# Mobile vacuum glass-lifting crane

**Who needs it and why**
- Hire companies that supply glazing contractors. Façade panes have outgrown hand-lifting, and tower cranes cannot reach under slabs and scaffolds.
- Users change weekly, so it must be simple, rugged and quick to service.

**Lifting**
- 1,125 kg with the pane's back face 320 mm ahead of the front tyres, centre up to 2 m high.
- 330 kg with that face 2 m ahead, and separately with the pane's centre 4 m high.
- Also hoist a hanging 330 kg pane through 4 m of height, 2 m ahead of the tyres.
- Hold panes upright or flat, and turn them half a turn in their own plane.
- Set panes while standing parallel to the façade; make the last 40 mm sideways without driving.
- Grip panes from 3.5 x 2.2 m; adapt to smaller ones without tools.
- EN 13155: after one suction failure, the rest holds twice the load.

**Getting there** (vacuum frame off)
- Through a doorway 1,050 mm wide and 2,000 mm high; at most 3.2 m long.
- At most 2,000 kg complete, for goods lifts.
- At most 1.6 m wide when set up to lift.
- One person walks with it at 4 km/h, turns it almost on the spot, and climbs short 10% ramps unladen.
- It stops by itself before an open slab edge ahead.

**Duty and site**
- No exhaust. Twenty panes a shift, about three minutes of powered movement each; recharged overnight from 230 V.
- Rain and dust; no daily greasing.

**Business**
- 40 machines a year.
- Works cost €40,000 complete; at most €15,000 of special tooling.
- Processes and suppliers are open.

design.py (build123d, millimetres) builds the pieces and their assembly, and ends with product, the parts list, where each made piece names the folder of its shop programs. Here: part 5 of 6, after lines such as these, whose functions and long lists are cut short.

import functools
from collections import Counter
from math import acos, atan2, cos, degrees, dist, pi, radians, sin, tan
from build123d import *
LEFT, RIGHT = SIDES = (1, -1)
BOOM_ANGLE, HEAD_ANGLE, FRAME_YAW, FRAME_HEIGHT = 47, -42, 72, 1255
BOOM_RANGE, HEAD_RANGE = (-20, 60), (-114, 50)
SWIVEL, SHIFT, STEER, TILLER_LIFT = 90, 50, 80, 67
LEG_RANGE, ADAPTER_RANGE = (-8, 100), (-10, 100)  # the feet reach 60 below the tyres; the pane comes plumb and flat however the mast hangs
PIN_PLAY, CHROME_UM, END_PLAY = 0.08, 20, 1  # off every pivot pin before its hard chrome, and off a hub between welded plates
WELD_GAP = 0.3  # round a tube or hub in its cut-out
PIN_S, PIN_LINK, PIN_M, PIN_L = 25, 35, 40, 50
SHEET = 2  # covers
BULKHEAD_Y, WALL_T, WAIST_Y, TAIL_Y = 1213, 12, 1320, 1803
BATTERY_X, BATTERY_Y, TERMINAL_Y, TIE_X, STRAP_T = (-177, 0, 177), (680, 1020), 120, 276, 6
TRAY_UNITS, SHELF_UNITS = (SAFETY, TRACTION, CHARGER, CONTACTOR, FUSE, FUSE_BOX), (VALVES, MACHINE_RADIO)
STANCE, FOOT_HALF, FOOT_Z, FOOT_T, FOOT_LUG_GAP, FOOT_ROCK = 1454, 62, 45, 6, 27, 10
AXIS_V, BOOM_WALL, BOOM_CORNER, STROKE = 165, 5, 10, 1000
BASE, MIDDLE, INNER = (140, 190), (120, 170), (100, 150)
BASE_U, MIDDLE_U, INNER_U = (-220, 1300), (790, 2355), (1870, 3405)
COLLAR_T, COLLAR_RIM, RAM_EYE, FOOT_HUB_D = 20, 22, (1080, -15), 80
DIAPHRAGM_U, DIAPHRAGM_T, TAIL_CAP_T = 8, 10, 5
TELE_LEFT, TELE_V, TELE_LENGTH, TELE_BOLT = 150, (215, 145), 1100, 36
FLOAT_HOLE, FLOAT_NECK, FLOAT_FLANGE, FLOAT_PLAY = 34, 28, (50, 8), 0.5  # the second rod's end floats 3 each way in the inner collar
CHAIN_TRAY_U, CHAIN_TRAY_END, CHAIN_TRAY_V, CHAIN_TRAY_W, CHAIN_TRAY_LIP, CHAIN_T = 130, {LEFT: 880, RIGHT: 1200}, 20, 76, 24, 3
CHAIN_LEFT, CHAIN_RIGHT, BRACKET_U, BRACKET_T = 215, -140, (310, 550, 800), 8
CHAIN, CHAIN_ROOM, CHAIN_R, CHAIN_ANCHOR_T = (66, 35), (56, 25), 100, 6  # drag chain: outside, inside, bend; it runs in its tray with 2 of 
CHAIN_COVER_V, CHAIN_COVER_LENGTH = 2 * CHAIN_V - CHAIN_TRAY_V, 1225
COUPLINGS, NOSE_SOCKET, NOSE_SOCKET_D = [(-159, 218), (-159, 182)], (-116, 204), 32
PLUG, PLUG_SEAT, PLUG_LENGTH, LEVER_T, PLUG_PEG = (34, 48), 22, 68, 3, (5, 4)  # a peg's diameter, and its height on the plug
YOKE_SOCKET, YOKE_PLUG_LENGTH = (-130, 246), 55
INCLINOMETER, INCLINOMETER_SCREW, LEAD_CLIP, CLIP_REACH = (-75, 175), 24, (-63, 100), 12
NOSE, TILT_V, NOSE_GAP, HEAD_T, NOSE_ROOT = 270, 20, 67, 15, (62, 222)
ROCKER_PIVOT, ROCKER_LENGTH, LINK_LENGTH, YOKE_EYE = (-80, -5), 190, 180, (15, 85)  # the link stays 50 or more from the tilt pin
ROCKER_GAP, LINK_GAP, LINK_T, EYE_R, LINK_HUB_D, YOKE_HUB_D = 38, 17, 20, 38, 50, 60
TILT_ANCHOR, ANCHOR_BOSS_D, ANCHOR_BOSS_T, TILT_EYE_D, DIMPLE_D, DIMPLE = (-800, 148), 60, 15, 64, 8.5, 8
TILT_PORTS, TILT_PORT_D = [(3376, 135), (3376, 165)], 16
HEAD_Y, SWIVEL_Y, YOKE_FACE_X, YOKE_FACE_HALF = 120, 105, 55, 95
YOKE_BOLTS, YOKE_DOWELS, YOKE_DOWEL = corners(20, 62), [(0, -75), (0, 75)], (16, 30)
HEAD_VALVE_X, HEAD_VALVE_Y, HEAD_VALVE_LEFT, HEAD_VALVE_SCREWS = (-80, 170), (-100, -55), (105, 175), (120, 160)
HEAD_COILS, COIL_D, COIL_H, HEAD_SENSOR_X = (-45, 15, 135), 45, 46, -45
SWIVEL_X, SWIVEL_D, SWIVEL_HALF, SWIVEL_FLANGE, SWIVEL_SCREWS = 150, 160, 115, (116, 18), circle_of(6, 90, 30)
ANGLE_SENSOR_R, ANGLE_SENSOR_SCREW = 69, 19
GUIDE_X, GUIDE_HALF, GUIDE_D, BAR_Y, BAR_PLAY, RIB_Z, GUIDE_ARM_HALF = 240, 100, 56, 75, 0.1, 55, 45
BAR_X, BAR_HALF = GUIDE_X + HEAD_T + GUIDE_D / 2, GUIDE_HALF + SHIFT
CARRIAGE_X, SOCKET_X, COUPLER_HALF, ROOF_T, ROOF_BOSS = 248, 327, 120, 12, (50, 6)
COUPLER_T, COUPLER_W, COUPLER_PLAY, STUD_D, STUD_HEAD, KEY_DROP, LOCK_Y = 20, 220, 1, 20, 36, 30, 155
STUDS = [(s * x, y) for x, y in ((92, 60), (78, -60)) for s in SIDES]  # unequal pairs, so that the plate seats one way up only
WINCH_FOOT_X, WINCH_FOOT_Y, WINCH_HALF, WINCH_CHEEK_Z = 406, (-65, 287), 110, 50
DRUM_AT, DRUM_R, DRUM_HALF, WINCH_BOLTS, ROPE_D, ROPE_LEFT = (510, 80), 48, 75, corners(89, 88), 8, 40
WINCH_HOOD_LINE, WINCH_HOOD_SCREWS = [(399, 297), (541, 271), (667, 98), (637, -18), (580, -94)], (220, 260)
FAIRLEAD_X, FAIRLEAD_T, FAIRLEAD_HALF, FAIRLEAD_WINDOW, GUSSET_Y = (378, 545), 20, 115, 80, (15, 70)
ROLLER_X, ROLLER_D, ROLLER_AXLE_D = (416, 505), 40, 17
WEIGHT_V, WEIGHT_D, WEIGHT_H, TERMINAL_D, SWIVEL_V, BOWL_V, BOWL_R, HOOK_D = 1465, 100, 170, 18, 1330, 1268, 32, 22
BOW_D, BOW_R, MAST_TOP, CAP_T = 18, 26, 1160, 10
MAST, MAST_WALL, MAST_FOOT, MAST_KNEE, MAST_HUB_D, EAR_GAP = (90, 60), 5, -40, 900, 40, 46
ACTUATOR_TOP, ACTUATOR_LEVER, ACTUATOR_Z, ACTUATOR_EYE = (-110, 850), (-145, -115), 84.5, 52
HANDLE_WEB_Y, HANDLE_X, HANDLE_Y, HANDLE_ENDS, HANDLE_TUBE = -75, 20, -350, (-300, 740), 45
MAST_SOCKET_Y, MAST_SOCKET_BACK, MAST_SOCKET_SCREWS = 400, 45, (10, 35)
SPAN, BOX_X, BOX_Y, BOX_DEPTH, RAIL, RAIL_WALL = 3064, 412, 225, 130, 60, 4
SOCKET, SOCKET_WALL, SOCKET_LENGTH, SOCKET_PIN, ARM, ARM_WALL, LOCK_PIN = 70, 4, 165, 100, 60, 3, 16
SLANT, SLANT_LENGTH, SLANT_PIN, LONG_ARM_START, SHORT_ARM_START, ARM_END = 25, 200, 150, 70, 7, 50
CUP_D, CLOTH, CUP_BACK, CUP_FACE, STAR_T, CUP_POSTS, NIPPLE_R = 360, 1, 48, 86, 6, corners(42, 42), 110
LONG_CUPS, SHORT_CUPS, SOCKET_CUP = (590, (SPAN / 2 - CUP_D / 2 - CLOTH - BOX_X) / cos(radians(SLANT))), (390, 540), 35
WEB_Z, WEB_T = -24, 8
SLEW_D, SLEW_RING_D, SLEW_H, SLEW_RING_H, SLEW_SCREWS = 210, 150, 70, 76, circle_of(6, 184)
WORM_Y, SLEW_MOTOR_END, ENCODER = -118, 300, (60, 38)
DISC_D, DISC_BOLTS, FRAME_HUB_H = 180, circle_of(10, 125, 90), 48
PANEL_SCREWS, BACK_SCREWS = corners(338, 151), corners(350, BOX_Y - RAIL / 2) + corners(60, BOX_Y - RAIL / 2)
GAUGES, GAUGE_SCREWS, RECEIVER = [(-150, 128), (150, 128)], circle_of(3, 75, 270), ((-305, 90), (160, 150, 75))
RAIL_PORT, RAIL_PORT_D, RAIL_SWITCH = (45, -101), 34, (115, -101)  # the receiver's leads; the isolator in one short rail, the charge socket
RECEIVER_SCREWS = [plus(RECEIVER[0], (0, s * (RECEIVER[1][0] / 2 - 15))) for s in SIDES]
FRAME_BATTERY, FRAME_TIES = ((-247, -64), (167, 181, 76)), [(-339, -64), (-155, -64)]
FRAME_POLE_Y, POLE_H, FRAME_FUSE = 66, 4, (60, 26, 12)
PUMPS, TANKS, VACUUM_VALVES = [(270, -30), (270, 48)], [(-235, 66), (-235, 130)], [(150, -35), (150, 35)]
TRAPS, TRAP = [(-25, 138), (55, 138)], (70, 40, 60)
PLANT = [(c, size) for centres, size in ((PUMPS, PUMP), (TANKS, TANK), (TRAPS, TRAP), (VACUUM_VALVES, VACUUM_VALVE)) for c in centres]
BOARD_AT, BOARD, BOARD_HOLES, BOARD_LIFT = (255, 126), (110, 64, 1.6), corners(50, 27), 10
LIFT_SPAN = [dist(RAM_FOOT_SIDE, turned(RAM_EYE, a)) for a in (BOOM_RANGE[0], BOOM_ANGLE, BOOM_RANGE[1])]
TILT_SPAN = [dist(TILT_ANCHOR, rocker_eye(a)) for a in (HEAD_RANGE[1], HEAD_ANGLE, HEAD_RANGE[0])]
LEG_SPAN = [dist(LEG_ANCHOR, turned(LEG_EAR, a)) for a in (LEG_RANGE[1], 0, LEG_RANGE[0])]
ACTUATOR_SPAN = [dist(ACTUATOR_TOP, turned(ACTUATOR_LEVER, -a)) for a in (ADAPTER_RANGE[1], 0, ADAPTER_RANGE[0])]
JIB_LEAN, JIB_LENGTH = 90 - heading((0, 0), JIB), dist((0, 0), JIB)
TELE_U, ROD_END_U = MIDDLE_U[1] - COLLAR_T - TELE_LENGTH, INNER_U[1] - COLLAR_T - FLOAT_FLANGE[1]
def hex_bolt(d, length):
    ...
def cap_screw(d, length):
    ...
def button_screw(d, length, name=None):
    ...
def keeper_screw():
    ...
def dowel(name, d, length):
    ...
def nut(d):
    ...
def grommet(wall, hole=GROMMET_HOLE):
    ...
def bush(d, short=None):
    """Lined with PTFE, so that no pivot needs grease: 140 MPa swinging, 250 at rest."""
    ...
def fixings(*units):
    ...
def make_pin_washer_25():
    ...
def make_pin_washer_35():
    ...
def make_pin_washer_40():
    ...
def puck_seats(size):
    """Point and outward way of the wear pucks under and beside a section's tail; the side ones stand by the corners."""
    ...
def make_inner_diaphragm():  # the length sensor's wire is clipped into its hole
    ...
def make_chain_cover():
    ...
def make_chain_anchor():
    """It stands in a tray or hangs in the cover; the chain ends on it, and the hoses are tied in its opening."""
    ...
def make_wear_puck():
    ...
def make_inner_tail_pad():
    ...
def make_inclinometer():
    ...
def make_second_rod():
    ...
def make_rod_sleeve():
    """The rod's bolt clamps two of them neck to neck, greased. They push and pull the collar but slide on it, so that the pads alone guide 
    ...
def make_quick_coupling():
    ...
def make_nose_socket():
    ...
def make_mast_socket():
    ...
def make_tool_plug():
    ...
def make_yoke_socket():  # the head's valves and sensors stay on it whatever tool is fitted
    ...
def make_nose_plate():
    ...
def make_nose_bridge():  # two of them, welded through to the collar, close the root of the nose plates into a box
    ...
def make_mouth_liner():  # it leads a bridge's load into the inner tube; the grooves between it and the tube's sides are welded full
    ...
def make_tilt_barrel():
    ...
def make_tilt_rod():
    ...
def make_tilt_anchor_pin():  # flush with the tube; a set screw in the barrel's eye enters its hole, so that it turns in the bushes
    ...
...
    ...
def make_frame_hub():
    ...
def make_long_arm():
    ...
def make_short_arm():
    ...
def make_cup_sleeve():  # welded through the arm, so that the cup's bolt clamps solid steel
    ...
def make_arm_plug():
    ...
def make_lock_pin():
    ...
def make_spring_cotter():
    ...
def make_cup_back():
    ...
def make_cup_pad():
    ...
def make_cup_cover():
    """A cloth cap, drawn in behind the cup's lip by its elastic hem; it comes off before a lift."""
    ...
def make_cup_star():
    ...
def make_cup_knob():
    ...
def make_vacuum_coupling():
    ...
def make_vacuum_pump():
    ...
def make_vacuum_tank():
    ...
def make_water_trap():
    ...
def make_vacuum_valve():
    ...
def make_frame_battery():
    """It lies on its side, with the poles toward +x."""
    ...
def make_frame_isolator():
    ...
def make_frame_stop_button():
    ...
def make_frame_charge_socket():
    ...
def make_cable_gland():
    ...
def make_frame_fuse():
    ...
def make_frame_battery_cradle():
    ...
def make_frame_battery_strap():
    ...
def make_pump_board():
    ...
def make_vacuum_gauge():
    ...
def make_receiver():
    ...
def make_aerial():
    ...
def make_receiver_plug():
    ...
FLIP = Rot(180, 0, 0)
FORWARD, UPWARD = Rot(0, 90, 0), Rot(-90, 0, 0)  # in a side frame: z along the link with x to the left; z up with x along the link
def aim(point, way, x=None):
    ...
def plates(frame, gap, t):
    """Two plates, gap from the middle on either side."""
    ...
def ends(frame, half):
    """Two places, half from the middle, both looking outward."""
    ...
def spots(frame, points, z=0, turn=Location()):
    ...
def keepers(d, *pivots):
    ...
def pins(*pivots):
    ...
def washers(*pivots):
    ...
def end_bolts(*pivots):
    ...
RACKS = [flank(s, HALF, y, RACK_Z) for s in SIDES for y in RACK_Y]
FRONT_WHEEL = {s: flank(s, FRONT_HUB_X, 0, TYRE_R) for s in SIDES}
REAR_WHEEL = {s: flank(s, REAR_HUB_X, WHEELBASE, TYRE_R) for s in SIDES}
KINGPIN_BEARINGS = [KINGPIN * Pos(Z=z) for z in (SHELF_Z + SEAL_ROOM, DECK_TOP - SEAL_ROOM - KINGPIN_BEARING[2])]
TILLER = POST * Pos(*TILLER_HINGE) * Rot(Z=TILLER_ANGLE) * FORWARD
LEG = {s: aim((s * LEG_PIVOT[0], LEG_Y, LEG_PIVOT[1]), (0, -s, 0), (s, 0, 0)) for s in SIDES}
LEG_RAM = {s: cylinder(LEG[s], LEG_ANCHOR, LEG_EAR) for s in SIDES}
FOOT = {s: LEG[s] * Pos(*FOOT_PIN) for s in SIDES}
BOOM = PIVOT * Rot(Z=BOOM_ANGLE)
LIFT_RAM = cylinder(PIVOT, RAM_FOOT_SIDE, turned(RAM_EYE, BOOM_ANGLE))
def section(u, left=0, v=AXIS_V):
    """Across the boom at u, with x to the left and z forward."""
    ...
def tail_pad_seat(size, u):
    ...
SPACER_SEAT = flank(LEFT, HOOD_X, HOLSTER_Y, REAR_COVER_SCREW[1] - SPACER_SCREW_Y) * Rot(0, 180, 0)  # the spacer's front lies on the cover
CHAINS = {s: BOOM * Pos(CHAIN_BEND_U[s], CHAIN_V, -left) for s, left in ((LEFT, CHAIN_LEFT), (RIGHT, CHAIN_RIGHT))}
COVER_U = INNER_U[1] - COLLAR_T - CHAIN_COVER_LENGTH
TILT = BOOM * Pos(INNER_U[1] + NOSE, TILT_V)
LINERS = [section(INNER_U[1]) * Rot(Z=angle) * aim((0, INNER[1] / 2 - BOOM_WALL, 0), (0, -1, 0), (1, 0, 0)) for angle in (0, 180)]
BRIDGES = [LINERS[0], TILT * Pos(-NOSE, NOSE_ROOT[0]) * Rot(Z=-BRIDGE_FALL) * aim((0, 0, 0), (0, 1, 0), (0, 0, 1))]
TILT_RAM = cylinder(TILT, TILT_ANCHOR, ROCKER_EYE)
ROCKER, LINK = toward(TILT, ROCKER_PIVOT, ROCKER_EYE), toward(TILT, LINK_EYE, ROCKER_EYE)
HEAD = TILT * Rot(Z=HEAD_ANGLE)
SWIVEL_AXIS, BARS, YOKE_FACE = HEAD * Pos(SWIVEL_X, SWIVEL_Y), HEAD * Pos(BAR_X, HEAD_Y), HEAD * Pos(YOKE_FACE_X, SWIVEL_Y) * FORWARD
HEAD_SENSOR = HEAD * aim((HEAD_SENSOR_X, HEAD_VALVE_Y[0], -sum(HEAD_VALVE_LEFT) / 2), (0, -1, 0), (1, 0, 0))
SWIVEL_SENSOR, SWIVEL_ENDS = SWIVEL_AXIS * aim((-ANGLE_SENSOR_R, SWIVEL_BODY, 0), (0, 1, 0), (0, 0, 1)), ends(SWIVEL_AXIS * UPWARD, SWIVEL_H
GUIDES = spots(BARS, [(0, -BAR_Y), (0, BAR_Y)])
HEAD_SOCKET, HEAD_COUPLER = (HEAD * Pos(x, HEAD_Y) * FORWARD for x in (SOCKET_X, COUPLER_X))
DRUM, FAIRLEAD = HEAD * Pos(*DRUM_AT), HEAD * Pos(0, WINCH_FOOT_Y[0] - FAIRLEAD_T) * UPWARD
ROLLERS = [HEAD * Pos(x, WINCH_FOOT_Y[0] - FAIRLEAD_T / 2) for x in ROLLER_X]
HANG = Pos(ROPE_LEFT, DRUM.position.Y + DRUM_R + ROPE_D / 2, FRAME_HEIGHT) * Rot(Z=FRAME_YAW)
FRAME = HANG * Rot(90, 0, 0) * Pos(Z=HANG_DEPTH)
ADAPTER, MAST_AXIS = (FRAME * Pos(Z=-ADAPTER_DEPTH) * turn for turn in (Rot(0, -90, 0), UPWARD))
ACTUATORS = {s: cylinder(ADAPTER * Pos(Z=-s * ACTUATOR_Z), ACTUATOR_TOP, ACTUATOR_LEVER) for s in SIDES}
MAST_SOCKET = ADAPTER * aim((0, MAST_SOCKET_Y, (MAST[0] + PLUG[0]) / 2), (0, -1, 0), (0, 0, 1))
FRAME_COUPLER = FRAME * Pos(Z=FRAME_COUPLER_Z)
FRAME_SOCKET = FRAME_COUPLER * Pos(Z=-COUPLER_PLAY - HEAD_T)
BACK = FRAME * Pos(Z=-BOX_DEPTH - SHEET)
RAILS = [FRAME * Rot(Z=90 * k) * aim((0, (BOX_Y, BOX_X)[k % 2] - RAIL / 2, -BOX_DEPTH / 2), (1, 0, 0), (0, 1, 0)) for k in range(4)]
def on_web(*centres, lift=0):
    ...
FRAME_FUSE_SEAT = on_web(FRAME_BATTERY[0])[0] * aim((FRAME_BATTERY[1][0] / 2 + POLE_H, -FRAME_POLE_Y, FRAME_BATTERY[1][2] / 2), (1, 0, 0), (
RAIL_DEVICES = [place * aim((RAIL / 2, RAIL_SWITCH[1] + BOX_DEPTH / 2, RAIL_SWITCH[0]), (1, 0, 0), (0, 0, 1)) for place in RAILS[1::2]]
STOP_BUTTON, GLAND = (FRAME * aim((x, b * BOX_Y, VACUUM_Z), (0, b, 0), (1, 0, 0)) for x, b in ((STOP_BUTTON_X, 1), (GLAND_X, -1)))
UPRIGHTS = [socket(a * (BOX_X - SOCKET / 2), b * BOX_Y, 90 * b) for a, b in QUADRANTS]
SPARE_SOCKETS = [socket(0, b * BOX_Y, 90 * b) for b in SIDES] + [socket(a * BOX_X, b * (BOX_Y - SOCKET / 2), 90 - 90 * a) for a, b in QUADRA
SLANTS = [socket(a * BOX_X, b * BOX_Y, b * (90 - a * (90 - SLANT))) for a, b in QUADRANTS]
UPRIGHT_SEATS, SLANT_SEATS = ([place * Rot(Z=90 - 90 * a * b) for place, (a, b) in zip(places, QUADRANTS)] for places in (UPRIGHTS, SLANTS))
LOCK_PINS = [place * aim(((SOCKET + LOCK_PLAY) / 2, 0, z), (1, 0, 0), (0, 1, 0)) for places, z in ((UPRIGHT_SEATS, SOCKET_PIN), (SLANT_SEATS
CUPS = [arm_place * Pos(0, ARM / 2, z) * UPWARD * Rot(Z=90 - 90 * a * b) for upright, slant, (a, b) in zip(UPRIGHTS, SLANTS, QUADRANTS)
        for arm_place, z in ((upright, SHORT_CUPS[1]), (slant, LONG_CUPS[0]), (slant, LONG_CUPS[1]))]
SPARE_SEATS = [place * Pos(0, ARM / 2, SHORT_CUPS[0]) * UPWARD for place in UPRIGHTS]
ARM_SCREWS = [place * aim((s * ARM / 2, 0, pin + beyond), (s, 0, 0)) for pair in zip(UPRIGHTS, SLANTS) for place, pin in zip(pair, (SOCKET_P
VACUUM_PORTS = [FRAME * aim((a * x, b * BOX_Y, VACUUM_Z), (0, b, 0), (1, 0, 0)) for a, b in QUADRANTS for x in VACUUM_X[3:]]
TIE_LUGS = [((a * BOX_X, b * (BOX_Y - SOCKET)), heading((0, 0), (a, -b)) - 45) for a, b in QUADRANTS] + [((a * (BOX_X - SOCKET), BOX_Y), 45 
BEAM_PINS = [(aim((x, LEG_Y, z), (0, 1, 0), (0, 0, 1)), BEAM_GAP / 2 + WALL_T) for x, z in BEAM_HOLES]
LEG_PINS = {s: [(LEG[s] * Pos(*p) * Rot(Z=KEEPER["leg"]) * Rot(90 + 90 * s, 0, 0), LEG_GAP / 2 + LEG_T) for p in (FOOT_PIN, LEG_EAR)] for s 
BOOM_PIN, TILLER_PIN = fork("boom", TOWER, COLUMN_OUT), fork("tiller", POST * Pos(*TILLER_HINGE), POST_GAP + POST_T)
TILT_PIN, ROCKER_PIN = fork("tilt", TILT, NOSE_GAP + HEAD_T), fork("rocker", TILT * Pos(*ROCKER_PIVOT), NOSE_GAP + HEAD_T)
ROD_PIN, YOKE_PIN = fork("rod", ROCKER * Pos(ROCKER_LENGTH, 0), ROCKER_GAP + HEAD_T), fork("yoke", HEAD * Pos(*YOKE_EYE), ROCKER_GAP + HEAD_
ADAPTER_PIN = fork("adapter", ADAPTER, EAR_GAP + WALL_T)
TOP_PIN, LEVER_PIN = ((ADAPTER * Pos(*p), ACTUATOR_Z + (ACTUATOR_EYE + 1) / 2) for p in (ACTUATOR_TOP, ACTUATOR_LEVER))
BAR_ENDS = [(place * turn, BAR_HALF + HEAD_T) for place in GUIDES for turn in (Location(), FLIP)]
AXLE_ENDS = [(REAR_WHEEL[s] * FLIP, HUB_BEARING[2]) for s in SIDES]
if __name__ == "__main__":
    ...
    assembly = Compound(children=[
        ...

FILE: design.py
        section(INNER_U[0] + DIAPHRAGM_U) * make_inner_diaphragm(),  # Inner diaphragm-1
        *[p * make_mouth_liner() for p in LINERS],  # Mouth liner
        *[p * make_nose_plate() for p in plates(TILT, NOSE_GAP, HEAD_T)],  # Nose plate
        *[p * make_nose_bridge() for p in BRIDGES],  # Nose bridge
        section(INNER_U[1] - COLLAR_T, CHAIN_RIGHT, CHAIN_COVER_V) * FLIP * make_chain_cover(),  # Chain cover-1
        section(COVER_U + CHAIN_ANCHOR_T, CHAIN_RIGHT, CHAIN_COVER_V - CHAIN_T) * FLIP * make_chain_anchor(),  # Chain anchor-3
        *[section(INNER_U[0]) * aim(*seat) * make_wear_puck() for seat in puck_seats(INNER)],  # Wear puck
        tail_pad_seat(INNER, INNER_U[0]) * make_inner_tail_pad(),  # Inner tail pad-1
        section(ROD_END_U, TELE_LEFT, TELE_V[1]) * make_second_rod(),  # Second rod-1
        *[p * make_rod_sleeve() for p in ends(section(INNER_U[1] + (FLOAT_PLAY - COLLAR_T) / 2, TELE_LEFT, TELE_V[1]), (COLLAR_T + FLOAT_PLAY) / 2)],  # Rod sleeve
        section(INNER_U[1] + FLOAT_PLAY + FLOAT_FLANGE[1], TELE_LEFT, TELE_V[1]) * hex_bolt(16, 60),  # Hex bolt M16x60-1
        *[section(INNER_U[1], *p) * make_quick_coupling() for p in COUPLINGS],  # Quick coupling
        section(INNER_U[1], *NOSE_SOCKET) * make_nose_socket(),  # Nose socket-1
        section(INNER_U[1] + PLUG_SEAT, *NOSE_SOCKET) * make_tool_plug(),  # Tool plug-1
        section(INNER_U[1], *YOKE_SOCKET) * make_yoke_socket(),  # Yoke socket-1
        *[p * grommet(BOOM_WALL, TILT_PORT_D) for p in spots(BOOM, TILT_PORTS, INNER[0] / 2)],  # Grommet 5
        *[p * make_anchor_boss() for p in ends(TILT_RAM[0], INNER[0] / 2 - ANCHOR_BOSS_T)],  # Anchor boss
        *[p * bush(PIN_M, ANCHOR_BOSS_T) for p in ends(TILT_RAM[0], INNER[0] / 2)],  # Short bush 40
        pins(TILT_PIN)[0] * make_tilt_pin(),  # Tilt pin-1
        washers(TILT_PIN)[0] * make_pin_washer_40(),  # Pin washer 40-3
        end_bolts(TILT_PIN)[0] * hex_bolt(12, 25),  # Hex bolt M12x25
        pins(ROCKER_PIN)[0] * make_rocker_pin(),  # Rocker pin-1
        washers(ROCKER_PIN)[0] * make_pin_washer_35(),  # Pin washer 35
        end_bolts(ROCKER_PIN)[0] * hex_bolt(12, 25),  # Hex bolt M12x25
        *[p * keeper_screw() for p in keepers(PIN_M, TILT_PIN) + keepers(PIN_LINK, ROCKER_PIN)],  # Keeper screw
        # The tilt cylinder and linkage
        TILT_RAM[0] * make_tilt_barrel(),  # Tilt barrel-1
        TILT_RAM[0] * make_tilt_anchor_pin(),  # Tilt anchor pin-1
        TILT_RAM[0] * aim((0, (PIN_PLAY - PIN_M) / 2 + DIMPLE - 20, 0), (0, -1, 0)) * make_set_screw(),  # Set screw M8x20-1
        TILT_RAM[1] * make_tilt_rod(),  # Tilt rod-1
        ROCKER * make_rocker_hub(),  # Rocker hub-1
        *[p * make_rocker_plate() for p in plates(ROCKER, ROCKER_GAP, HEAD_T)],  # Rocker plate
        *[p * bush(PIN_LINK) for p in ends(ROCKER, NOSE_GAP - END_PLAY / 2)],  # Bush 35
        pins(ROD_PIN)[0] * make_link_pin(),  # Link pin-1
        washers(ROD_PIN)[0] * make_pin_washer_35(),  # Pin washer 35
        end_bolts(ROD_PIN)[0] * hex_bolt(12, 25),  # Hex bolt M12x25
        keepers(PIN_LINK, ROD_PIN)[0] * keeper_screw(),  # Keeper screw
        LINK * make_link_hub(),  # Link hub-1
        *[p * make_link_plate() for p in plates(LINK, LINK_GAP, LINK_T)],  # Link plate
        *[p * bush(PIN_LINK) for p in ends(LINK, ROCKER_GAP - END_PLAY / 2) + ends(LINK * Pos(LINK_LENGTH, 0), LINK_GAP + LINK_T)],  # Bush 35
        # The yoke
        HEAD * make_yoke_hub(),  # Yoke hub-1
        *[p * make_yoke_plate() for p in plates(HEAD, ROCKER_GAP, HEAD_T)],  # Yoke plate
        YOKE_FACE * make_yoke_face(),  # Yoke face-1
        *[p * dowel("Yoke dowel", *YOKE_DOWEL) for p in spots(YOKE_FACE, YOKE_DOWELS)],  # Yoke dowel
        *[p * bush(PIN_M) for p in ends(HEAD, NOSE_GAP - END_PLAY / 2)],  # Bush 40
        SWIVEL_AXIS * make_swivel_housing(),  # Swivel housing-1
        *[p * cap_screw(12, 35) for p in spots(YOKE_FACE, YOKE_BOLTS, 0, FLIP)],  # Cap screw M12x35
        SWIVEL_SENSOR * make_angle_sensor(),  # Angle sensor-1
        *[SWIVEL_SENSOR * Pos(s * ANGLE_SENSOR_SCREW, 0, 8) * cap_screw(5, 14) for s in SIDES],  # Cap screw M5x14
        HEAD * make_head_valve(),  # Head valve-1
        HEAD_SENSOR * make_inclinometer(),  # Inclinometer-3
        *[HEAD_SENSOR * Pos(s * INCLINOMETER_SCREW, 0, 8) * cap_screw(5, 16) for s in SIDES],  # Cap screw M5x16
        *[HEAD * aim((x, HEAD_VALVE_Y[1], -sum(HEAD_VALVE_LEFT) / 2), (0, 1, 0), (1, 0, 0)) * make_cartridge_valve() for x in HEAD_COILS],  # Cartridge valve
        *[HEAD * aim((YOKE_FACE_X + HEAD_T / 2, HEAD_VALVE_Y[0], -left), (0, -1, 0)) * cap_screw(6, 60) for left in HEAD_VALVE_SCREWS],  # Cap screw M6x60
        pins(YOKE_PIN)[0] * make_link_pin(),  # Link pin-2
        washers(YOKE_PIN)[0] * make_pin_washer_35(),  # Pin washer 35
        end_bolts(YOKE_PIN)[0] * hex_bolt(12, 25),  # Hex bolt M12x25
        keepers(PIN_LINK, YOKE_PIN)[0] * keeper_screw(),  # Keeper screw
        # The guide
        SWIVEL_AXIS * make_swivel_shaft(),  # Swivel shaft-1
        *[p * make_swivel_shim() for p in SWIVEL_ENDS],  # Swivel shim
        *[p * Pos(Z=HEAD_T) * FLIP * make_guide_arm() for p in SWIVEL_ENDS],  # Guide arm
        *[q * cap_screw(12, 30) for p in SWIVEL_ENDS for q in spots(p, SWIVEL_SCREWS, HEAD_T)],  # Cap screw M12x30

        HEAD * Pos(GUIDE_X, SWIVEL_Y) * FORWARD * make_guide_back(),  # Guide back-1
        *[p * make_guide_tube() for p in GUIDES],  # Guide tube
        *[q * bush(PIN_M) for p in GUIDES for q in ends(p, GUIDE_HALF)],  # Bush 40
        BARS * Pos(Z=RIB_Z) * make_open_guide_rib(),  # Open guide rib-1
        BARS * Pos(Z=-RIB_Z - HEAD_T) * make_closed_guide_rib(),  # Closed guide rib-1
        BARS * Pos(Z=-RIB_Z) * make_shift_barrel(),  # Shift barrel-1
        ends(BARS, RIB_Z + HEAD_T)[1] * hex_bolt(12, 30),  # Hex bolt M12x30
        # The carriage, with the winch on its coupler
        HEAD_SOCKET * make_keyhole_plate(),  # Keyhole plate-1
        *[p * make_carriage_side() for p in plates(BARS, BAR_HALF, HEAD_T)],  # Carriage side
        HEAD * Pos(0, HEAD_Y + COUPLER_HALF) * UPWARD * make_carriage_roof(),  # Carriage roof-1
        HEAD * Pos(CARRIAGE_X, HEAD_Y + COUPLER_HALF + ROOF_T) * UPWARD * make_roof_boss(),  # Roof boss-1
        *[p * make_guide_bar() for p in GUIDES],  # Guide bar
        *[p * make_pin_washer_40() for p in washers(*BAR_ENDS)],  # Pin washer 40
        *[p * hex_bolt(12, 25) for p in end_bolts(*BAR_ENDS)],  # Hex bolt M12x25
        BARS * Pos(Z=BAR_HALF) * make_shift_rod(),  # Shift rod-1
        BARS * Pos(Z=BAR_HALF + HEAD_T) * hex_bolt(12, 30),  # Hex bolt M12x30
        HEAD_SOCKET * Pos(0, LOCK_Y) * FLIP * make_locking_plunger(),  # Locking plunger-2
        HEAD_COUPLER * make_coupler_plate(),  # Coupler plate-2
        *[p * make_coupler_stud() for p in spots(HEAD_COUPLER, STUDS)],  # Coupler stud
        *[p * make_winch_cheek() for p in plates(HEAD, WINCH_CHEEK_Z, WALL_T)],  # Winch cheek
        HEAD * Pos(WINCH_FOOT_X, 0) * FORWARD * make_winch_foot(),  # Winch foot-1
        DRUM * make_winch_frame(),  # Winch frame-1
        DRUM * make_winch_gearbox(),  # Winch gearbox-1
        *[p * cap_screw(10, 25) for p in spots(HEAD * Pos(WINCH_FOOT_X, DRUM_AT[1]) * FORWARD, WINCH_BOLTS, HEAD_T + 12)],  # Cap screw M10x25
        FAIRLEAD * make_fairlead(),  # Fairlead-1
        *[p * make_fairlead_gusset() for p in plates(HEAD, WINCH_HALF, FAIRLEAD_HALF - WINCH_HALF)],  # Fairlead gusset
        *[p * make_roller_axle() for p in ROLLERS],  # Roller axle
        *[q * cap_screw(8, 50) for p in ROLLERS for q in ends(p, FAIRLEAD_HALF)],  # Cap screw M8x50
        HEAD * make_winch_hood(),  # Winch hood-1
        *[p * button_screw(6, 14) for y in WINCH_HOOD_SCREWS for p in ends(HEAD * Pos(WINCH_FOOT_X + HEAD_T / 2, y), WINCH_HALF + SHEET)],  # Button screw M6x14
        DRUM * make_winch_drum(),  # Winch drum-1
        *[p * make_rope_roller() for p in ROLLERS],  # Rope roller
        # The rope's end
        HANG * Pos(Z=SWIVEL_V) * make_rope_terminal(),  # Rope terminal-1
        HANG * Pos(Z=WEIGHT_V) * make_hook_weight(),  # Hook weight-1
        # The hook and the adapter's mast
        HANG * Pos(Z=SWIVEL_V) * Rot(Z=-90) * make_hook(),  # Hook-1
        HANG * Pos(Z=SWIVEL_V) * Rot(Z=-90) * make_hook_latch(),  # Hook latch-1
        MAST_AXIS * make_mast(),  # Mast-1
        MAST_AXIS * Pos(Z=MAST_KNEE) * Rot(JIB_LEAN, 0, 0) * make_mast_jib(),  # Mast jib-1
        HANG * Pos(Z=MAST_TOP) * make_mast_cap(),  # Mast cap-1
        HANG * Pos(Z=MAST_TOP + CAP_T) * make_lifting_bow(),  # Lifting bow-1
        ADAPTER * make_mast_hub(),  # Mast hub-1
        *[p * bush(PIN_S) for p in ends(ADAPTER, EAR_GAP - END_PLAY / 2)],  # Bush 25
        *[p * make_actuator_lug() for p in plates(ADAPTER, MAST[0] / 2, WALL_T)],  # Actuator lug
        ADAPTER * Pos(0, ACTUATOR_TOP[1] + 32) * UPWARD * make_actuator_roof(),  # Actuator roof-1
        MAST_SOCKET * make_mast_socket(),  # Mast socket-1
        MAST_SOCKET * Pos(Z=PLUG_SEAT) * make_tool_plug(),  # Tool plug-2
        *[MAST_SOCKET * aim((PLUG[0] / 2, 0, -z), (1, 0, 0)) * cap_screw(5, 40) for z in MAST_SOCKET_SCREWS],  # Cap screw M5x40
        pins(TOP_PIN)[0] * make_actuator_pin(),  # Actuator pin-1
        washers(TOP_PIN)[0] * make_pin_washer_25(),  # Pin washer 25
        end_bolts(TOP_PIN)[0] * hex_bolt(10, 25),  # Hex bolt M10x25
        ACTUATORS[LEFT][0] * make_actuator_body(),  # Actuator body-1
        ACTUATORS[LEFT][1] * make_actuator_rod(),  # Actuator rod-1
        ACTUATORS[RIGHT][0] * make_actuator_body(),  # Actuator body-2
        ACTUATORS[RIGHT][1] * make_actuator_rod(),  # Actuator rod-2
        # The tilting bracket, with the rotator's fixed part on its coupler
        FRAME_SOCKET * make_keyhole_plate(),  # Keyhole plate-2
        *[p * make_adapter_ear() for p in plates(ADAPTER, EAR_GAP, WALL_T)],  # Adapter ear
        ADAPTER * Pos(0, HANDLE_WEB_Y) * UPWARD * make_handle_web(),  # Handle web-1
        ADAPTER * Pos(HANDLE_X, HANDLE_WEB_Y) * Rot(90, 0, 0) * make_handle_stem(),  # Handle stem-1
        ADAPTER * Pos(HANDLE_X, HANDLE_Y, -HANDLE_ENDS[1]) * make_handle_bar(),  # Handle bar-1
        *[p * make_handle_plug() for p in ends(ADAPTER * Pos(HANDLE_X, HANDLE_Y, -sum(HANDLE_ENDS) / 2), (HANDLE_ENDS[1] - HANDLE_ENDS[0]) / 2)],  # Handle plug
        pins(ADAPTER_PIN)[0] * make_adapter_pin(),  # Adapter pin-1
        keepers(PIN_S, ADAPTER_PIN)[0] * keeper_screw(),  # Keeper screw
        pins(LEVER_PIN)[0] * make_actuator_pin(),  # Actuator pin-2
        *[p * make_pin_washer_25() for p in washers(ADAPTER_PIN, LEVER_PIN)],  # Pin washer 25
        *[p * hex_bolt(10, 25) for p in end_bolts(ADAPTER_PIN, LEVER_PIN)],  # Hex bolt M10x25
        FRAME_SOCKET * Pos(0, LOCK_Y) * FLIP * make_locking_plunger(),  # Locking plunger-3
        FRAME_COUPLER * make_coupler_plate(),  # Coupler plate-3
        *[p * make_coupler_stud() for p in spots(FRAME_COUPLER, STUDS)],  # Coupler stud
        FRAME_COUPLER * Pos(Z=COUPLER_T) * make_frame_hub(),  # Frame hub-1
        FRAME * Pos(Z=WEB_Z) * make_slew_ring(),  # Slew ring-1
        FRAME * make_front_disc(),  # Front disc-1
        *[p * cap_screw(10, 120) for p in spots(FRAME, DISC_BOLTS)],  # Cap screw M10x120
        # The vacuum frame
        FRAME * Pos(Z=WEB_Z) * make_frame_web(),  # Frame web-1
        on_web(FRAME_BATTERY[0])[0] * make_frame_battery_cradle(),  # Frame battery cradle-1
        RAILS[0] * make_top_rail(),  # Top rail-1
        RAILS[2] * make_long_rail(),  # Long rail-1
        *[p * make_short_rail() for p in RAILS[1::2]],  # Short rail
        *[p * aim((s * RAIL / 2, RAIL_PORT[1] + BOX_DEPTH / 2, RAIL_PORT[0]), (s, 0, 0)) * grommet(RAIL_WALL, RAIL_PORT_D) for p in RAILS[1::2] for s in SIDES],  # Grommet 4
        RAIL_DEVICES[0] * make_frame_isolator(),  # Frame isolator-1
        RAIL_DEVICES[1] * make_frame_charge_socket(),  # Frame charge socket-1
        STOP_BUTTON * make_frame_stop_button(),  # Frame stop button-1
        GLAND * make_cable_gland(),  # Cable gland-1
        *[p * make_arm_socket() for p in UPRIGHTS + SPARE_SOCKETS],  # Arm socket
        *[p * make_slant_socket() for p in SLANT_SEATS],  # Slant socket
        *[FRAME * Pos(x, y, -SOCKET / 2 - 4) * Rot(Z=a) * make_tie_lug() for (x, y), a in TIE_LUGS],  # Tie lug
        FRAME * Pos(Z=WEB_Z) * make_slew_housing(),  # Slew housing-1
        FRAME * aim((SLEW_MOTOR_END, WORM_Y, WEB_Z - SLEW_H / 2), (1, 0, 0)) * make_slew_encoder(),  # Slew encoder-1
        *[p * cap_screw(10, 25) for p in spots(FRAME, SLEW_SCREWS, WEB_Z + WEB_T)],  # Cap screw M10x25
        *[p * make_vacuum_pump() for p in on_web(*PUMPS)],  # Vacuum pump
        *[p * make_vacuum_tank() for p in on_web(*TANKS)],  # Vacuum tank
        *[p * make_water_trap() for p in on_web(*TRAPS)],  # Water trap
        *[p * make_vacuum_valve() for p in on_web(*VACUUM_VALVES)],  # Vacuum valve
        *[p * cap_screw(5, 16) for p in spots(FRAME, fixings(*PLANT), WEB_Z + WEB_T)],  # Cap screw M5x16
        on_web(FRAME_BATTERY[0])[0] * make_frame_battery(),  # Frame battery-1
        on_web(FRAME_BATTERY[0], lift=FRAME_BATTERY[1][2])[0] * make_frame_battery_strap(),  # Frame battery strap-1
        FRAME_FUSE_SEAT * make_frame_fuse(),  # Frame fuse-1
        FRAME_FUSE_SEAT * Pos(Z=FRAME_FUSE[2]) * cap_screw(5, 20),  # Cap screw M5x20-1
        *[p * cap_screw(5, 90) for p in on_web(*FRAME_TIES, lift=FRAME_BATTERY[1][2] + 4)],  # Cap screw M5x90
        *[p * make_board_standoff() for p in spots(on_web(BOARD_AT)[0], BOARD_HOLES)],  # Board standoff
        on_web(BOARD_AT, lift=BOARD_LIFT)[0] * make_pump_board(),  # Pump board-1
        *[p * cap_screw(3, 6) for p in spots(on_web(BOARD_AT)[0], BOARD_HOLES, BOARD_LIFT + BOARD[2])],  # Cap screw M3x6
        *[p * make_vacuum_coupling() for p in VACUUM_PORTS],  # Vacuum coupling
        *[p * make_panel_standoff() for p in spots(FRAME, PANEL_SCREWS, WEB_Z + WEB_T)],  # Panel standoff
        FRAME * Pos(Z=-SHEET) * make_front_panel(),  # Front panel-1
        *[p * button_screw(5, 8) for p in spots(FRAME, PANEL_SCREWS)],  # Button screw M5x8
        BACK * make_back_panel(),  # Back panel-1
        BACK * make_back_filler(),  # Back filler-1
        *[p * button_screw(4, 6) for p in spots(BACK, BACK_SCREWS, 0, FLIP)],  # Button screw M4x6
        *[p * make_vacuum_gauge() for p in spots(BACK, GAUGES, 0, Rot(0, 180, 0))],  # Vacuum gauge
        *[p * button_screw(4, 8) for g in GAUGES for p in spots(BACK * Pos(*g), GAUGE_SCREWS, -2, FLIP)],  # Button screw M4x8
        *[p * nut(4) for g in GAUGES for p in spots(BACK * Pos(*g), GAUGE_SCREWS, SHEET)],  # Nut M4
        BACK * Pos(*RECEIVER[0]) * Rot(Z=90) * FLIP * make_receiver(),  # Receiver-1
        BACK * Pos(*RECEIVER[0]) * aim((0, RECEIVER[1][0] / 2, -38), (0, 1, 0)) * make_aerial(),  # Aerial-1
        BACK * Pos(*RECEIVER[0]) * aim((0, -RECEIVER[1][0] / 2, -38), (0, -1, 0), (-1, 0, 0)) * make_receiver_plug(),  # Receiver plug-1
        *[p * cap_screw(5, 10) for p in spots(BACK, RECEIVER_SCREWS, SHEET)],  # Cap screw M5x10
        *[p * make_short_arm() for p in UPRIGHTS],  # Short arm
        *[p * make_long_arm() for p in SLANTS],  # Long arm
        *[p * Pos(Z=z + ARM_END) * make_arm_plug() for places, z in ((UPRIGHTS, SHORT_CUPS[1]), (SLANTS, LONG_CUPS[1])) for p in places],  # Arm plug
        *[p * button_screw(6, 8) for p in ARM_SCREWS],  # Button screw M6x8
        *[p * make_lock_pin() for p in LOCK_PINS],  # Lock pin
        *[p * make_spring_cotter() for p in LOCK_PINS],  # Spring cotter
        *[p * make_cup_sleeve() for p in CUPS + SPARE_SEATS],  # Cup sleeve
        *[p * make_cup_star() for p in CUPS],  # Cup star
        *[p * Pos(Z=STAR_T) * hex_bolt(12, 90) for p in CUPS],  # Hex bolt M12x90
        *[p * FLIP * Pos(Z=ARM) * make_cup_knob() for p in CUPS],  # Cup knob
        *[p * make_cup_back() for p in CUPS],  # Cup back
        *[p * make_cup_pad() for p in CUPS],  # Cup pad
        *[q * cap_screw(8, 16) for p in CUPS for q in spots(p, CUP_POSTS, 0, FLIP)],  # Cap screw M8x16
        *[p * make_cup_cover() for p in CUPS],  # Cup cover
    ])

    # ------------------------------------------------------------ Bodies: each runs from the copy named to the next body's
    FIRST = {"chassis": "Floor plate-1", "left front wheel": "Drive hub-1", "right front wheel": "Drive hub-2", "steering": "Kingpin-1",
             "left rear wheel": "Rear hub-1", "right rear wheel": "Rear hub-2", "tiller": "Tiller arm-1",
             "left leg": "Leg hub-1", "left foot": "Foot pad-1", "left leg barrel": "Leg barrel-1", "left leg rod": "Leg rod-1",
             "right leg": "Leg hub-2", "right foot": "Foot pad-2", "right leg barrel": "Leg barrel-2", "right leg rod": "Leg rod-2",
             "lift barrel": "Lift barrel-1", "lift rod": "Lift rod-1", "boom": "Base tube-1", "left chain": "Drag chain-1", "right chain": "Drag chain-2", "middle": "Middle tube-1", "inner": "Inner tube-1",
             "tilt barrel": "Tilt barrel-1", "tilt rod": "Tilt rod-1", "rocker": "Rocker hub-1", "link": "Link hub-1", "yoke": "Yoke hub-1",
             "guide": "Swivel shaft-1", "carriage": "Keyhole plate-1", "drum": "Winch drum-1", "rear roller": "Rope roller-1", "front roller": "Rope roller-2", "rope end": "Rope terminal-1", "mast": "Hook-1",
             "left actuator": "Actuator body-1", "left actuator rod": "Actuator rod-1", "right actuator": "Actuator body-2", "right actuator rod": "Actuator rod-2",
             "bracket": "Keyhole plate-2", "frame": "Frame web-1"}
    COPY, BODIES, counted, starts = {}, {}, Counter(), {copy: body for body, copy in FIRST.items()}
    for child in assembly.children:
        counted[child.label] += 1
        name = f"{child.label}-{counted[child.label]}"
        members = BODIES.setdefault(starts[name], []) if name in starts else members
        members.append(name)
        COPY[name] = child
    HANDS = ((LEFT, "left", 1), (RIGHT, "right", 2))

    def of(body, *pieces):
        """The copies of those pieces in a body."""
        return [name for piece in pieces for name in BODIES[body] if name.rpartition("-")[0] == piece]

    def at(place, *point):
        return tuple((place * Pos(*point)).position) if point else tuple(place.position)

    def way(place, direction=(0, 0, 1)):
        return tuple((place * Pos(*direction)).position - place.position)

    def nearest(name, others, count=1):
        return sorted(others, key=lambda other: dist(at(COPY[name].location), at(COPY[other].location)))[:count]

    # ------------------------------------------------------------ Joins
    @functools.cache
    def bounds(name):
        return COPY[name].bounding_box(optimal=False)

    def touch(a, b):
        apart = max(max(p - q for p, q in zip(bounds(m).min, bounds(n).max)) for m, n in ((a, b), (b, a)))
        return apart < WELD_GAP and COPY[a].solid().distance_to(COPY[b].solid()) < WELD_GAP

    def joined(kind, body, piece, *others):
        """Joins each copy of a piece to those copies of the others that it meets."""
        return [[a, b, kind] for a in of(body, piece) for b in of(body, *others) if touch(a, b)]

    # MAG fillet welds, dressed flush where a piece lies against them; the hood is TIG-stitched. The feet of the tower's columns are ground to a bevel and welded through from outside.
    # Screws from M8 up are class 10.9, and all but knobs and latches go in with thread locker
    WELDS = [("chassis", "Side plate", "Floor plate", "Bulkhead", "Axle saddle", "Tray ledge", "Beam back plate", "Ballast shelf", "Deck plate"),
             ("chassis", "Bulkhead", "Floor plate", "Ballast shelf", "Spine web", "Deck plate"), ("chassis", "Floor plate", "Battery frame"),
             ("chassis", "Beam web", "Beam back plate", "Beam front plate"),
             ("chassis", "Ballast shelf", "Kingpin sleeve", "Spine web", "Spine end", "Tail ballast"), ("chassis", "Spine end", "Spine web"),
             ("chassis", "Tower rib", "Bulkhead", "Ballast shelf", "Deck plate"),
             ("chassis", "Deck plate", "Kingpin sleeve", "Spine web", "Spine end", "Steering peg", "Tower cheek", "Tower front strap", "Tower back strap"),
             ("chassis", "Tower cheek", "Tower front strap", "Tower back strap", "Tower cross tube"), ("chassis", "Tower front strap", "Tower back strap"),
             ("chassis", "Tower cross tube", "Ram foot lug"), ("chassis", "Rack pocket", "Rack nut"),
             ("chassis", "Coupler plate", "Coupler stud", "Spacer cheek"), ("chassis", "Spacer plate", "Spacer cheek"),
             *[("chassis", cover, "Bonnet", "Hood bow", "Hood end", "Mudguard") for cover in ("Left side cover", "Right side cover")],
             ("steering", "Kingpin", "Rear axle"), ("steering", "Post plate", "Post foot", "Post web", "Tiller stop"),
             *[weld for _, side, _ in HANDS for weld in ((f"{side} leg", "Leg plate", "Leg hub", "Leg tie"), (f"{side} foot", "Foot pad", "Foot lug"))],
             ("boom", "Base tube", "Base collar", "Tail cap", "Boom cheek", "Ram head lug", "Lifting eye", "Anchor doubler", "Left tray bracket", "Right tray bracket"),
             ("boom", "Boom cheek", "Boom hub"), ("boom", "Anchor doubler", "Anchor lug"),
             ("boom", "Short chain tray", "Left tray bracket", "Chain anchor"), ("boom", "Chain tray", "Right tray bracket", "Chain anchor"),
             ("middle", "Middle tube", "Middle collar", "Collar doubler", "Middle diaphragm"), ("middle", "Middle collar", "Collar doubler"),
             ("inner", "Inner collar", "Inner tube", "Nose plate", "Chain cover"), ("inner", "Nose bridge", "Inner collar", "Nose plate", "Mouth liner"),
             ("inner", "Inner tube", "Anchor boss", "Inner diaphragm", "Mouth liner"), ("inner", "Chain cover", "Chain anchor"),
             ("rocker", "Rocker hub", "Rocker plate"), ("link", "Link hub", "Link plate"), ("yoke", "Yoke plate", "Yoke hub", "Yoke face"),
             ("guide", "Guide back", "Guide arm", "Open guide rib", "Closed guide rib", "Guide tube"), ("guide", "Guide tube", "Open guide rib", "Closed guide rib"),
             ("carriage", "Keyhole plate", "Carriage side", "Carriage roof"), ("carriage", "Carriage roof", "Carriage side", "Roof boss"),
             ("carriage", "Coupler plate", "Coupler stud", "Winch cheek"), ("carriage", "Winch foot", "Winch cheek", "Fairlead"), ("carriage", "Fairlead gusset", "Winch foot", "Fairlead"),
             ("mast", "Mast", "Mast jib", "Mast hub", "Actuator lug"), ("mast", "Mast cap", "Mast jib", "Lifting bow"), ("mast", "Actuator roof", "Actuator lug"),
             ("bracket", "Adapter ear", "Keyhole plate", "Handle web"), ("bracket", "Handle stem", "Handle web", "Handle bar"), ("bracket", "Coupler plate", "Coupler stud", "Frame hub"),
             *[("frame", piece, "Short rail", "Frame web") for piece in ("Top rail", "Long rail")], ("frame", "Frame web", "Short rail", "Frame battery cradle"), ("frame", "Arm socket", "Slant socket", "Tie lug"),
             ("frame", "Cup sleeve", "Short arm", "Long arm")]
    PRESSED = [("chassis", "Kingpin sleeve", "Kingpin bearing cup", "Kingpin seal"), ("steering", "Kingpin", "Kingpin dowel"),
               *[press for _, side, _ in HANDS for press in ((f"{side} rear wheel", "Rear hub", "Hub bearing outer ring"), (f"{side} leg", "Bush 25", "Leg hub"))],
               ("boom", "Bush 50", "Boom hub"), ("inner", "Short bush 40", "Anchor boss"), ("rocker", "Bush 35", "Rocker hub"), ("link", "Bush 35", "Link hub", "Link plate"),
               ("yoke", "Bush 40", "Yoke hub"), ("yoke", "Yoke dowel", "Yoke face"), ("guide", "Bush 40", "Guide tube"), ("mast", "Bush 25", "Mast hub"), ("frame", "Arm plug", "Short arm", "Long arm"), ("bracket", "Handle plug", "Handle bar")]
    JOINS = [*[join for weld in WELDS for join in joined("weld", *weld)], *[join for press in PRESSED for join in joined("press", *press)],
             *[[socket_name, rail_name, "weld"] for socket_name in of("frame", "Arm socket") for rail_name in nearest(socket_name, of("frame", *(("Top rail", "Long rail") if int(socket_name.rpartition("-")[2]) <= 6 else ("Short rail",))))],
             *joined("clamp", "frame", "Spring cotter", "Lock pin"),
             *joined("crimp", "middle", "Telescope pipe", "First barrel", "First valve", "Second barrel", "Second valve"),  # held by cutting rings under union nuts
             ["Kingpin-1", "Kingpin bearing cone-1", "press"], ["Transmitter-1", "Transmitter holster-1", "rests"], ["Hook weight-1", "Rope terminal-1", "rests"],
             ["Lifting bow-1", "Hook-1", "rests"],
             ["First rod-1", "Anchor pin-1", "rests"]]  # its eye sits on the pin between the lugs, and its barrel keeps it in line

    # ------------------------------------------------------------ Joints
    def hinge(name, on, moves, place, travel=None, axis=(0, 0, 1), **more):
        return {"name": name, "type": "hinge", "on": on, "moves": moves, "at": at(place), "axis": way(place, axis), **({"range": travel} if travel else {}), **more}

    def slide(name, on, moves, place, travel, axis=(1, 0, 0), **more):
        return {"name": name, "type": "slide", "on": on, "moves": moves, "at": at(place), "axis": way(place, axis), "range": travel, **more}

    def ram(on, barrel_body, rod_body, places, span):
        return [hinge(barrel_body, on, barrel_body, places[0]), slide(rod_body, barrel_body, rod_body, places[0], [span[0] - span[1] - 1, span[2] - span[1] + 1])]

    def loop(first, second, place):
        return {"between": [first, second], "at": at(place), "axis": way(place)}

    ROPE_EXIT = (*at(HANG)[:2], at(FAIRLEAD, sum(ROLLER_X) / 2, 0, 0)[2])
    HOIST, ROPE_PER_DEGREE = [-850, 300], radians(DRUM_R + ROPE_D / 2)
    HOISTED = {"winch": -800 / ROPE_PER_DEGREE}
    SQUARED = {**HOISTED, "hook swivel": -FRAME_YAW}
    # A chain's bend rolls half as far as its moving end. The right one ends on the inner section, and is given as when both telescopes run together
    CHAIN_RATIO = {LEFT: 0.5, RIGHT: 1}
    JOINTS = [
        *[hinge(f"{side} front wheel", "chassis", f"{side} front wheel", FRONT_WHEEL[s], axis=(0, 0, s)) for s, side, _ in HANDS],
        hinge("steering", "chassis", "steering", KINGPIN_BEARINGS[1], [-STEER, STEER], holds_by="hand"),
        *[hinge(f"{side} rear wheel", "steering", f"{side} rear wheel", REAR_WHEEL[s], axis=(0, 0, s)) for s, side, _ in HANDS],
        hinge("tiller", "steering", "tiller", TILLER_PIN[0], [0, TILLER_LIFT], holds_by=["Friction washer-1", "Tiller arm-1"], after={"lift": -BOOM_ANGLE}),  # it folds upright behind the level boom
        # A foot rocks freely on its pin; its range is what uneven ground asks
        *[joint for s, side, _ in HANDS for joint in (
            hinge(f"{side} leg", "chassis", f"{side} leg", LEG[s], list(LEG_RANGE), after=HOISTED), hinge(f"{side} foot", f"{side} leg", f"{side} foot", FOOT[s], [-FOOT_ROCK, FOOT_ROCK], holds_by="load", after={f"{side} leg": 20}),
            *ram("chassis", f"{side} leg barrel", f"{side} leg rod", LEG_RAM[s], LEG_SPAN))],
        hinge("lift", "chassis", "boom", BOOM, [a - BOOM_ANGLE for a in BOOM_RANGE]),
        *ram("chassis", "lift barrel", "lift rod", LIFT_RAM, LIFT_SPAN),
        slide("first telescope", "boom", "middle", BOOM * Pos(BASE_U[1], AXIS_V), [-STROKE, 0], after=SQUARED),
        slide("second telescope", "middle", "inner", BOOM * Pos(MIDDLE_U[1], AXIS_V), [-STROKE, 0], after=SQUARED),
        *[slide(f"{side} chain", "boom", f"{side} chain", CHAINS[s], [-STROKE * CHAIN_RATIO[s], 0], lifts_off=True) for s, side, _ in HANDS],
        hinge("tilt", "inner", "yoke", TILT, [a - HEAD_ANGLE for a in HEAD_RANGE], after={**SQUARED, "winch": -200 / ROPE_PER_DEGREE}),
        hinge("rocker", "inner", "rocker", ROCKER), hinge("link", "yoke", "link", LINK),
        *ram("inner", "tilt barrel", "tilt rod", TILT_RAM, TILT_SPAN),
        hinge("swivel", "yoke", "guide", SWIVEL_AXIS, [-SWIVEL, SWIVEL], (0, 1, 0), after=SQUARED),
        slide("side shift", "guide", "carriage", GUIDES[0], [-SHIFT, SHIFT], (0, 0, 1)),
        hinge("winch", "carriage", "drum", DRUM, [travel / ROPE_PER_DEGREE for travel in HOIST], after={"hook swivel": -FRAME_YAW}),
        *[hinge(f"{end} roller", "carriage", f"{end} roller", place) for end, place in zip(("rear", "front"), ROLLERS)],
        {"name": "hoist", "type": "cord", "on": "carriage", "moves": "rope end", "at": ROPE_EXIT, "axis": (0, 0, -1), "range": HOIST},
        hinge("hook swivel", "rope end", "mast", HANG * Pos(Z=SWIVEL_V), holds_by="hand", after={"winch": -400 / ROPE_PER_DEGREE}),
        hinge("adapter tilt", "mast", "bracket", ADAPTER, list(ADAPTER_RANGE), (0, 0, -1), after=SQUARED),
        *[joint for s, side, _ in HANDS for joint in ram("mast", f"{side} actuator", f"{side} actuator rod", ACTUATORS[s], ACTUATOR_SPAN)],
        hinge("rotation", "bracket", "frame", FRAME * Pos(Z=WEB_Z - SLEW_H / 2), [-180, 180], after=SQUARED)]
    LOOPS = [*[loop(f"{side} leg rod", f"{side} leg", LEG_RAM[s][1]) for s, side, _ in HANDS], loop("lift rod", "boom", LIFT_RAM[1]),
             loop("link", "rocker", TILT_RAM[1]), loop("tilt rod", "rocker", TILT_RAM[1]),
             *[loop(f"{side} actuator rod", "bracket", ACTUATORS[s][1]) for s, side, _ in HANDS]]
    STOPS = [*[{"joint": "steering", "at": s * STEER, "between": ["Post foot-1", "Steering peg-1"]} for s in SIDES],
             {"joint": "tiller", "at": 0, "between": ["Tiller arm-1", "Tiller stop-1"]}, {"joint": "tiller", "at": TILLER_LIFT, "between": ["Tiller arm-1", "Tiller stop-2"]},
             *[{"joint": f"{word.lower()} telescope", "at": end, "between": [f"{word} rod-1", f"{word} barrel-1"]} for word in ("First", "Second") for end in (-STROKE, 0)],
             *[{"joint": "side shift", "at": s * SHIFT, "between": [plate, "Guide tube-1"]} for s, plate in ((-1, "Carriage side-1"), (1, "Carriage side-2"))]]

    def drive(joint, fixed, moving, rated, peak, speed):
        return {"joint": joint, "by": [fixed, moving], "rated": rated, "peak": peak, "speed": speed, "brake": True}

    # The hydraulics are rated at 230 bar and relieve at 250, the lift at 210 and 235. Port relief valves hold the telescopes' push to 120 and 150 bar, against buckling.
    # The first telescope is given in push (it pulls 39 kN); the second, the tilt and the side shift in pull, their weaker way;
    # legs and lift on their shortest working levers (69 and 314). The tilt is given on a lever of 91: it has 91 to 118 from -70 to +35 degrees, where an upright
    # pane is carried, and 63 and 71 at the ends, where the pane lies flatter. At 1,125 kg the lift needs 31 kN m and the tilt 7.4; the link then carries 113 kN at most.
    DRIVES = [*[drive(f"{side} front wheel", "Transaxle-1", f"Drive hub-{k}", 140, 330, 370) for _, side, k in HANDS],
              *[drive(f"{side} leg", f"Leg barrel-{k}", f"Leg rod-{k}", 4950, 5400, 15) for _, side, k in HANDS],
              drive("lift", "Lift barrel-1", "Lift rod-1", 42000, 47000, 2),
              drive("first telescope", "First barrel-1", "First rod-1", 31000, 33900, 35), drive("second telescope", "Second barrel-1", "Second rod-1", 26500, 29000, 50),
              drive("tilt", "Tilt barrel-1", "Tilt rod-1", 7550, 8200, 5), drive("swivel", "Swivel housing-1", "Swivel shaft-1", 2750, 3000, 5),
              drive("side shift", "Shift barrel-1", "Shift rod-1", 20000, 21900, 15), drive("winch", "Winch frame-1", "Winch drum-1", 650, 780, 90),
              drive("adapter tilt", "Actuator body-1", "Actuator rod-1", 4000, 4800, 1), drive("rotation", "Slew housing-1", "Slew ring-1", 1200, 1500, 5)]

    # ------------------------------------------------------------ Order of assembly
    X, Y, Z, BACKWARD = (1, 0, 0), (0, 1, 0), (0, 0, 1), (0, 0, -1)

    def put(names, direction=Z, travel=300, frame=None):
        """One step a copy; the direction is the copy's own, or that frame's."""
        return [{"put": [name], "from": way(frame or COPY[name].location, direction), "travel": travel} for name in names]

    def fit(body, *pieces, direction=Z, travel=300, frame=None):
        return put(of(body, *pieces), direction, travel, frame)

    def screw(body, *pieces):
        return screws(of(body, *pieces))

    def screws(names):
        return [step for name in names for step in put([name], Z, round(max(bounds(name).size)) + 10)]

    def both(body, *pieces, travel=300):
        """Pairs of plates, each from its own side."""
        return [step for k, name in enumerate(of(body, *pieces)) for step in put([name], (Z, BACKWARD)[k % 2], travel)]

    def unit(names, frame, direction=Z, travel=300):
        return [{"put": names, "from": way(frame, direction), "travel": travel}]

    def aside(name, steps, frame, direction=Z, travel=300, path=None):
        """Built on the bench, then put on as one."""
        how = {"path": [way(frame, move) for move in path]} if path else {"from": way(frame, direction), "travel": travel}
        return [{"group": name, "steps": steps}, {"put": [f"@{name}"], **how}]

    def locked(body, pivot):
        """The washer and bolt on the end of a pin."""
        closest = lambda names: min(names, key=lambda name: dist(at(COPY[name].location), at(washers(pivot)[0])))
        return put([closest(of(body, "Pin washer 25", "Pin washer 35", "Pin washer 40", "Pin washer 50"))], Z, 30) + screws([closest(of(body, "Hex bolt M10x25", "Hex bolt M12x25"))])

    def pinned(body, *pivots):
        steps = []
        for pivot in pivots:
            off = lambda name: dist(at(COPY[name].location), at(pins(pivot)[0]))
            pin = min((name for name in BODIES[body] if " pin-" in name), key=off)
            steps += put([pin], Z, 2 * pivot[1] + 10) + screws([name for name in of(body, "Keeper screw") if off(name) < PIN_L]) + locked(body, pivot)
        return steps

    WORLD = Location()
    weld_chassis = [
        *fit("chassis", "Floor plate", "Battery frame"), *fit("chassis", "Bulkhead", direction=Y), *both("chassis", "Side plate"), *fit("chassis", "Axle saddle", "Tray ledge", "Beam back plate"),
        *fit("chassis", "Beam web", direction=(-1, 0, 0)), *fit("chassis", "Beam front plate"), *fit("chassis", "Ballast shelf", direction=Y, travel=600), *fit("chassis", "Kingpin sleeve"),
        *fit("chassis", "Tail ballast"), *fit("chassis", "Spine web", "Tower rib", direction=Y), *fit("chassis", "Spine end", direction=BACKWARD), *fit("chassis", "Deck plate", "Steering peg"),
        *put(["Tower cheek-1", "Tower cheek-2"], Y), *fit("chassis", "Tower cross tube", "Ram foot lug", direction=(-1, 0, 0)),
        *fit("chassis", "Tower front strap"), *fit("chassis", "Tower back strap", direction=Y), *put(["Tower cheek-3"]), *put(["Tower cheek-4"], BACKWARD),
        *fit("chassis", "Grommet 12", travel=20)]

    def wheel(body, frame):
        return unit(of(body, "Rim", "Tyre"), frame) + screw(body, "Hex bolt M12x25")

    def rear_wheel(s, side, k):
        bearing = lambda n, direction: unit([f"Hub bearing inner ring-{n}", f"Hub bearing outer ring-{n}"], REAR_WHEEL[s], direction, 60)
        hub = [*put([f"Rear hub-{k}"]), *bearing(2 * k - 1, BACKWARD), *put([f"Bearing spacer-{k}"], Z, 120), *bearing(2 * k, Z)]
        return [*aside(f"{side} hub", hub, REAR_WHEEL[s]), *locked("steering", AXLE_ENDS[k - 1]), *wheel(f"{side} rear wheel", REAR_WHEEL[s])]

    def stabiliser(s, side, k):
        leg = f"{side} leg"
        return [*aside(leg, [*fit(leg, "Leg hub"), *both(leg, "Leg plate"), *fit(leg, "Leg tie", direction=BACKWARD), *screw(leg, "Bush 25")], LEG[s], X),
                *unit([f"Leg barrel-{k}", f"Leg rod-{k}"], LEG[s], Y), *put([f"Leg valve-{k}"], Y, 50), *screw(f"{leg} barrel", "Cap screw M6x40"),
                *aside(f"{side} foot", [*fit(f"{side} foot", "Foot pad"), *fit(f"{side} foot", "Foot lug", direction=Y)], LEG[s], (0, -1, 0), 100),
                *pinned("chassis", *BEAM_PINS[2 * k - 2:2 * k]), *pinned(leg, *LEG_PINS[s])]

    steering = [
        *aside("rear axle", [*fit("steering", "Kingpin"), *fit("steering", "Rear axle"), *put(["Kingpin seal-1"]), *unit(["Kingpin bearing cone-1", "Kingpin bearing cup-1"], WORLD)], WORLD, BACKWARD),
        *unit(["Kingpin bearing cone-2", "Kingpin bearing cup-2"], WORLD, Z, 80), *put(["Kingpin seal-2"], BACKWARD, 40),
        *fit("steering", "Kingpin dowel", "Kingpin shim", "Steering flange", travel=80), *screw("steering", "Cap screw M10x40"),
        *aside("post", [*fit("steering", "Post foot", "Post web"), *both("steering", "Post plate"), *fit("steering", "Tiller stop", travel=80)], WORLD, Y),
        *screw("steering", "Cap screw M10x25"), *fit("tiller", "Tiller arm", direction=Y),
        *fit("steering", "Wave washer", "Friction washer", travel=80, frame=WORLD), *pinned("steering", TILLER_PIN),
        *unit(["Tiller head-1", "Tiller grip-1", "Tiller stop button-1"], TILLER), *screw("tiller", "Button screw M8x16"), *[step for hand in HANDS for step in rear_wheel(*hand)]]
    batteries, unit_screws, tray_screws = (of("chassis", piece) for piece in ("Battery", "Button screw M6x14", "Cap screw M6x12"))
    on_shelf = len(fixings(*SHELF_UNITS))
    supply = [
        *fit("chassis", "Power pack", travel=400), *screw("chassis", "Cap screw M10x25"),
        *aside("valve shelf", [*fit("chassis", "Valve shelf", "Valve bank", "Machine radio"), *screws(unit_screws[:on_shelf])], WORLD), *screws(tray_screws[:4]),
        *fit("chassis", "Inclinometer", direction=Y, travel=100), *screw("chassis", "Cap screw M5x16"),
        # Each battery goes down in the middle of the front row and is slid to its place, as when it is changed
        *[{"put": [name], "path": [move for move in ((0, 0, 6), (-at(COPY[name].location)[0], 0, 0), (0, BATTERY_Y[0] - at(COPY[name].location)[1], 0), (0, 0, 460)) if any(move)]}
          for name in (batteries[k] for k in (3, 5, 4, 0, 2, 1))],
        *fit("chassis", "Battery tie", travel=280), *fit("chassis", "Battery strap"), *fit("chassis", "Nut M8", travel=30),
        *aside("tray", [*fit("chassis", "Equipment tray", "Safety controller", "Traction controller", "Charger", "Contactor", "Main fuse", "Fuse box"),
                        *screws(unit_screws[on_shelf:]), *put(["Earth lock washer-1", "Earth lug-1", "Nut M6-1"], Z, 30)], WORLD),
        *screws(tray_screws[4:]), *screw("chassis", "Main switch", "Charge inlet")]
    def into_spacer(piece, out):
        """Down between the spacer's two plates, then into the front one."""
        return [{"put": [name], "path": [way(SPACER_SEAT, (0, 0, -out)), way(SPACER_SEAT, (0, 300, 0))]} for name in of("chassis", piece)]

    covers = [
        *fit("chassis", "Left rear cover", direction=X), *fit("chassis", "Right rear cover", direction=(-1, 0, 0)), *fit("chassis", "Tail cover", direction=BACKWARD),
        *fit("chassis", "Transmitter holster"), *screw("chassis", "Button screw M8x16", "Lashing eye"), *fit("chassis", "Transmitter", direction=Y, travel=120),
        *aside("spacer", [*fit("chassis", "Coupler plate"), *fit("chassis", "Coupler stud", direction=BACKWARD, travel=50), *fit("chassis", "Spacer cheek", direction=X),
                          *fit("chassis", "Spacer plate"), *into_spacer("Locking plunger", 27)], SPACER_SEAT, BACKWARD), *into_spacer("Spacer knob", 32),
        *[step for k, place in enumerate(RACKS, 1) for step in aside(f"pocket {k}", put([f"Rack pocket-{k}", f"Rack nut-{k}"], BACKWARD, 30), place)], *screw("chassis", "Button screw M8x12", "Rack knob"),
        *aside("hood", [*fit("chassis", "Left side cover", "Hood bow"), *fit("chassis", "Right side cover", direction=(-1, 0, 0)), *fit("chassis", "Bonnet"),
                        *fit("chassis", "Hood end", direction=Y, frame=WORLD), *both("chassis", "Mudguard")], WORLD, Z, 900),
        *screw("chassis", "Button screw M6x12"), *fit("chassis", "Deck lid", travel=100), *screw("chassis", "Lid latch", "Button screw M8x10"),
        *aside("nose", [*fit("chassis", "Nose box", "Warning lamp"), *put(["Nut M6-2"]), *fit("chassis", "Edge sensor", direction=BACKWARD), *screw("chassis", "Button screw M5x10")], WORLD, (0, -1, 0)),
        *screw("chassis", "Cap screw M6x14")]

    def nested(body, steps, outer):
        """A section slides into the one round it, whose mouth then takes its pads."""
        return [*aside(body, steps + fit(body, "Wear puck", "Tail pad", "Inner tail pad", travel=30), BOOM, X, 600), *fit(outer, "Wear pad", travel=120), *screw(outer, "Washer M6", "Cap screw M6x25")]
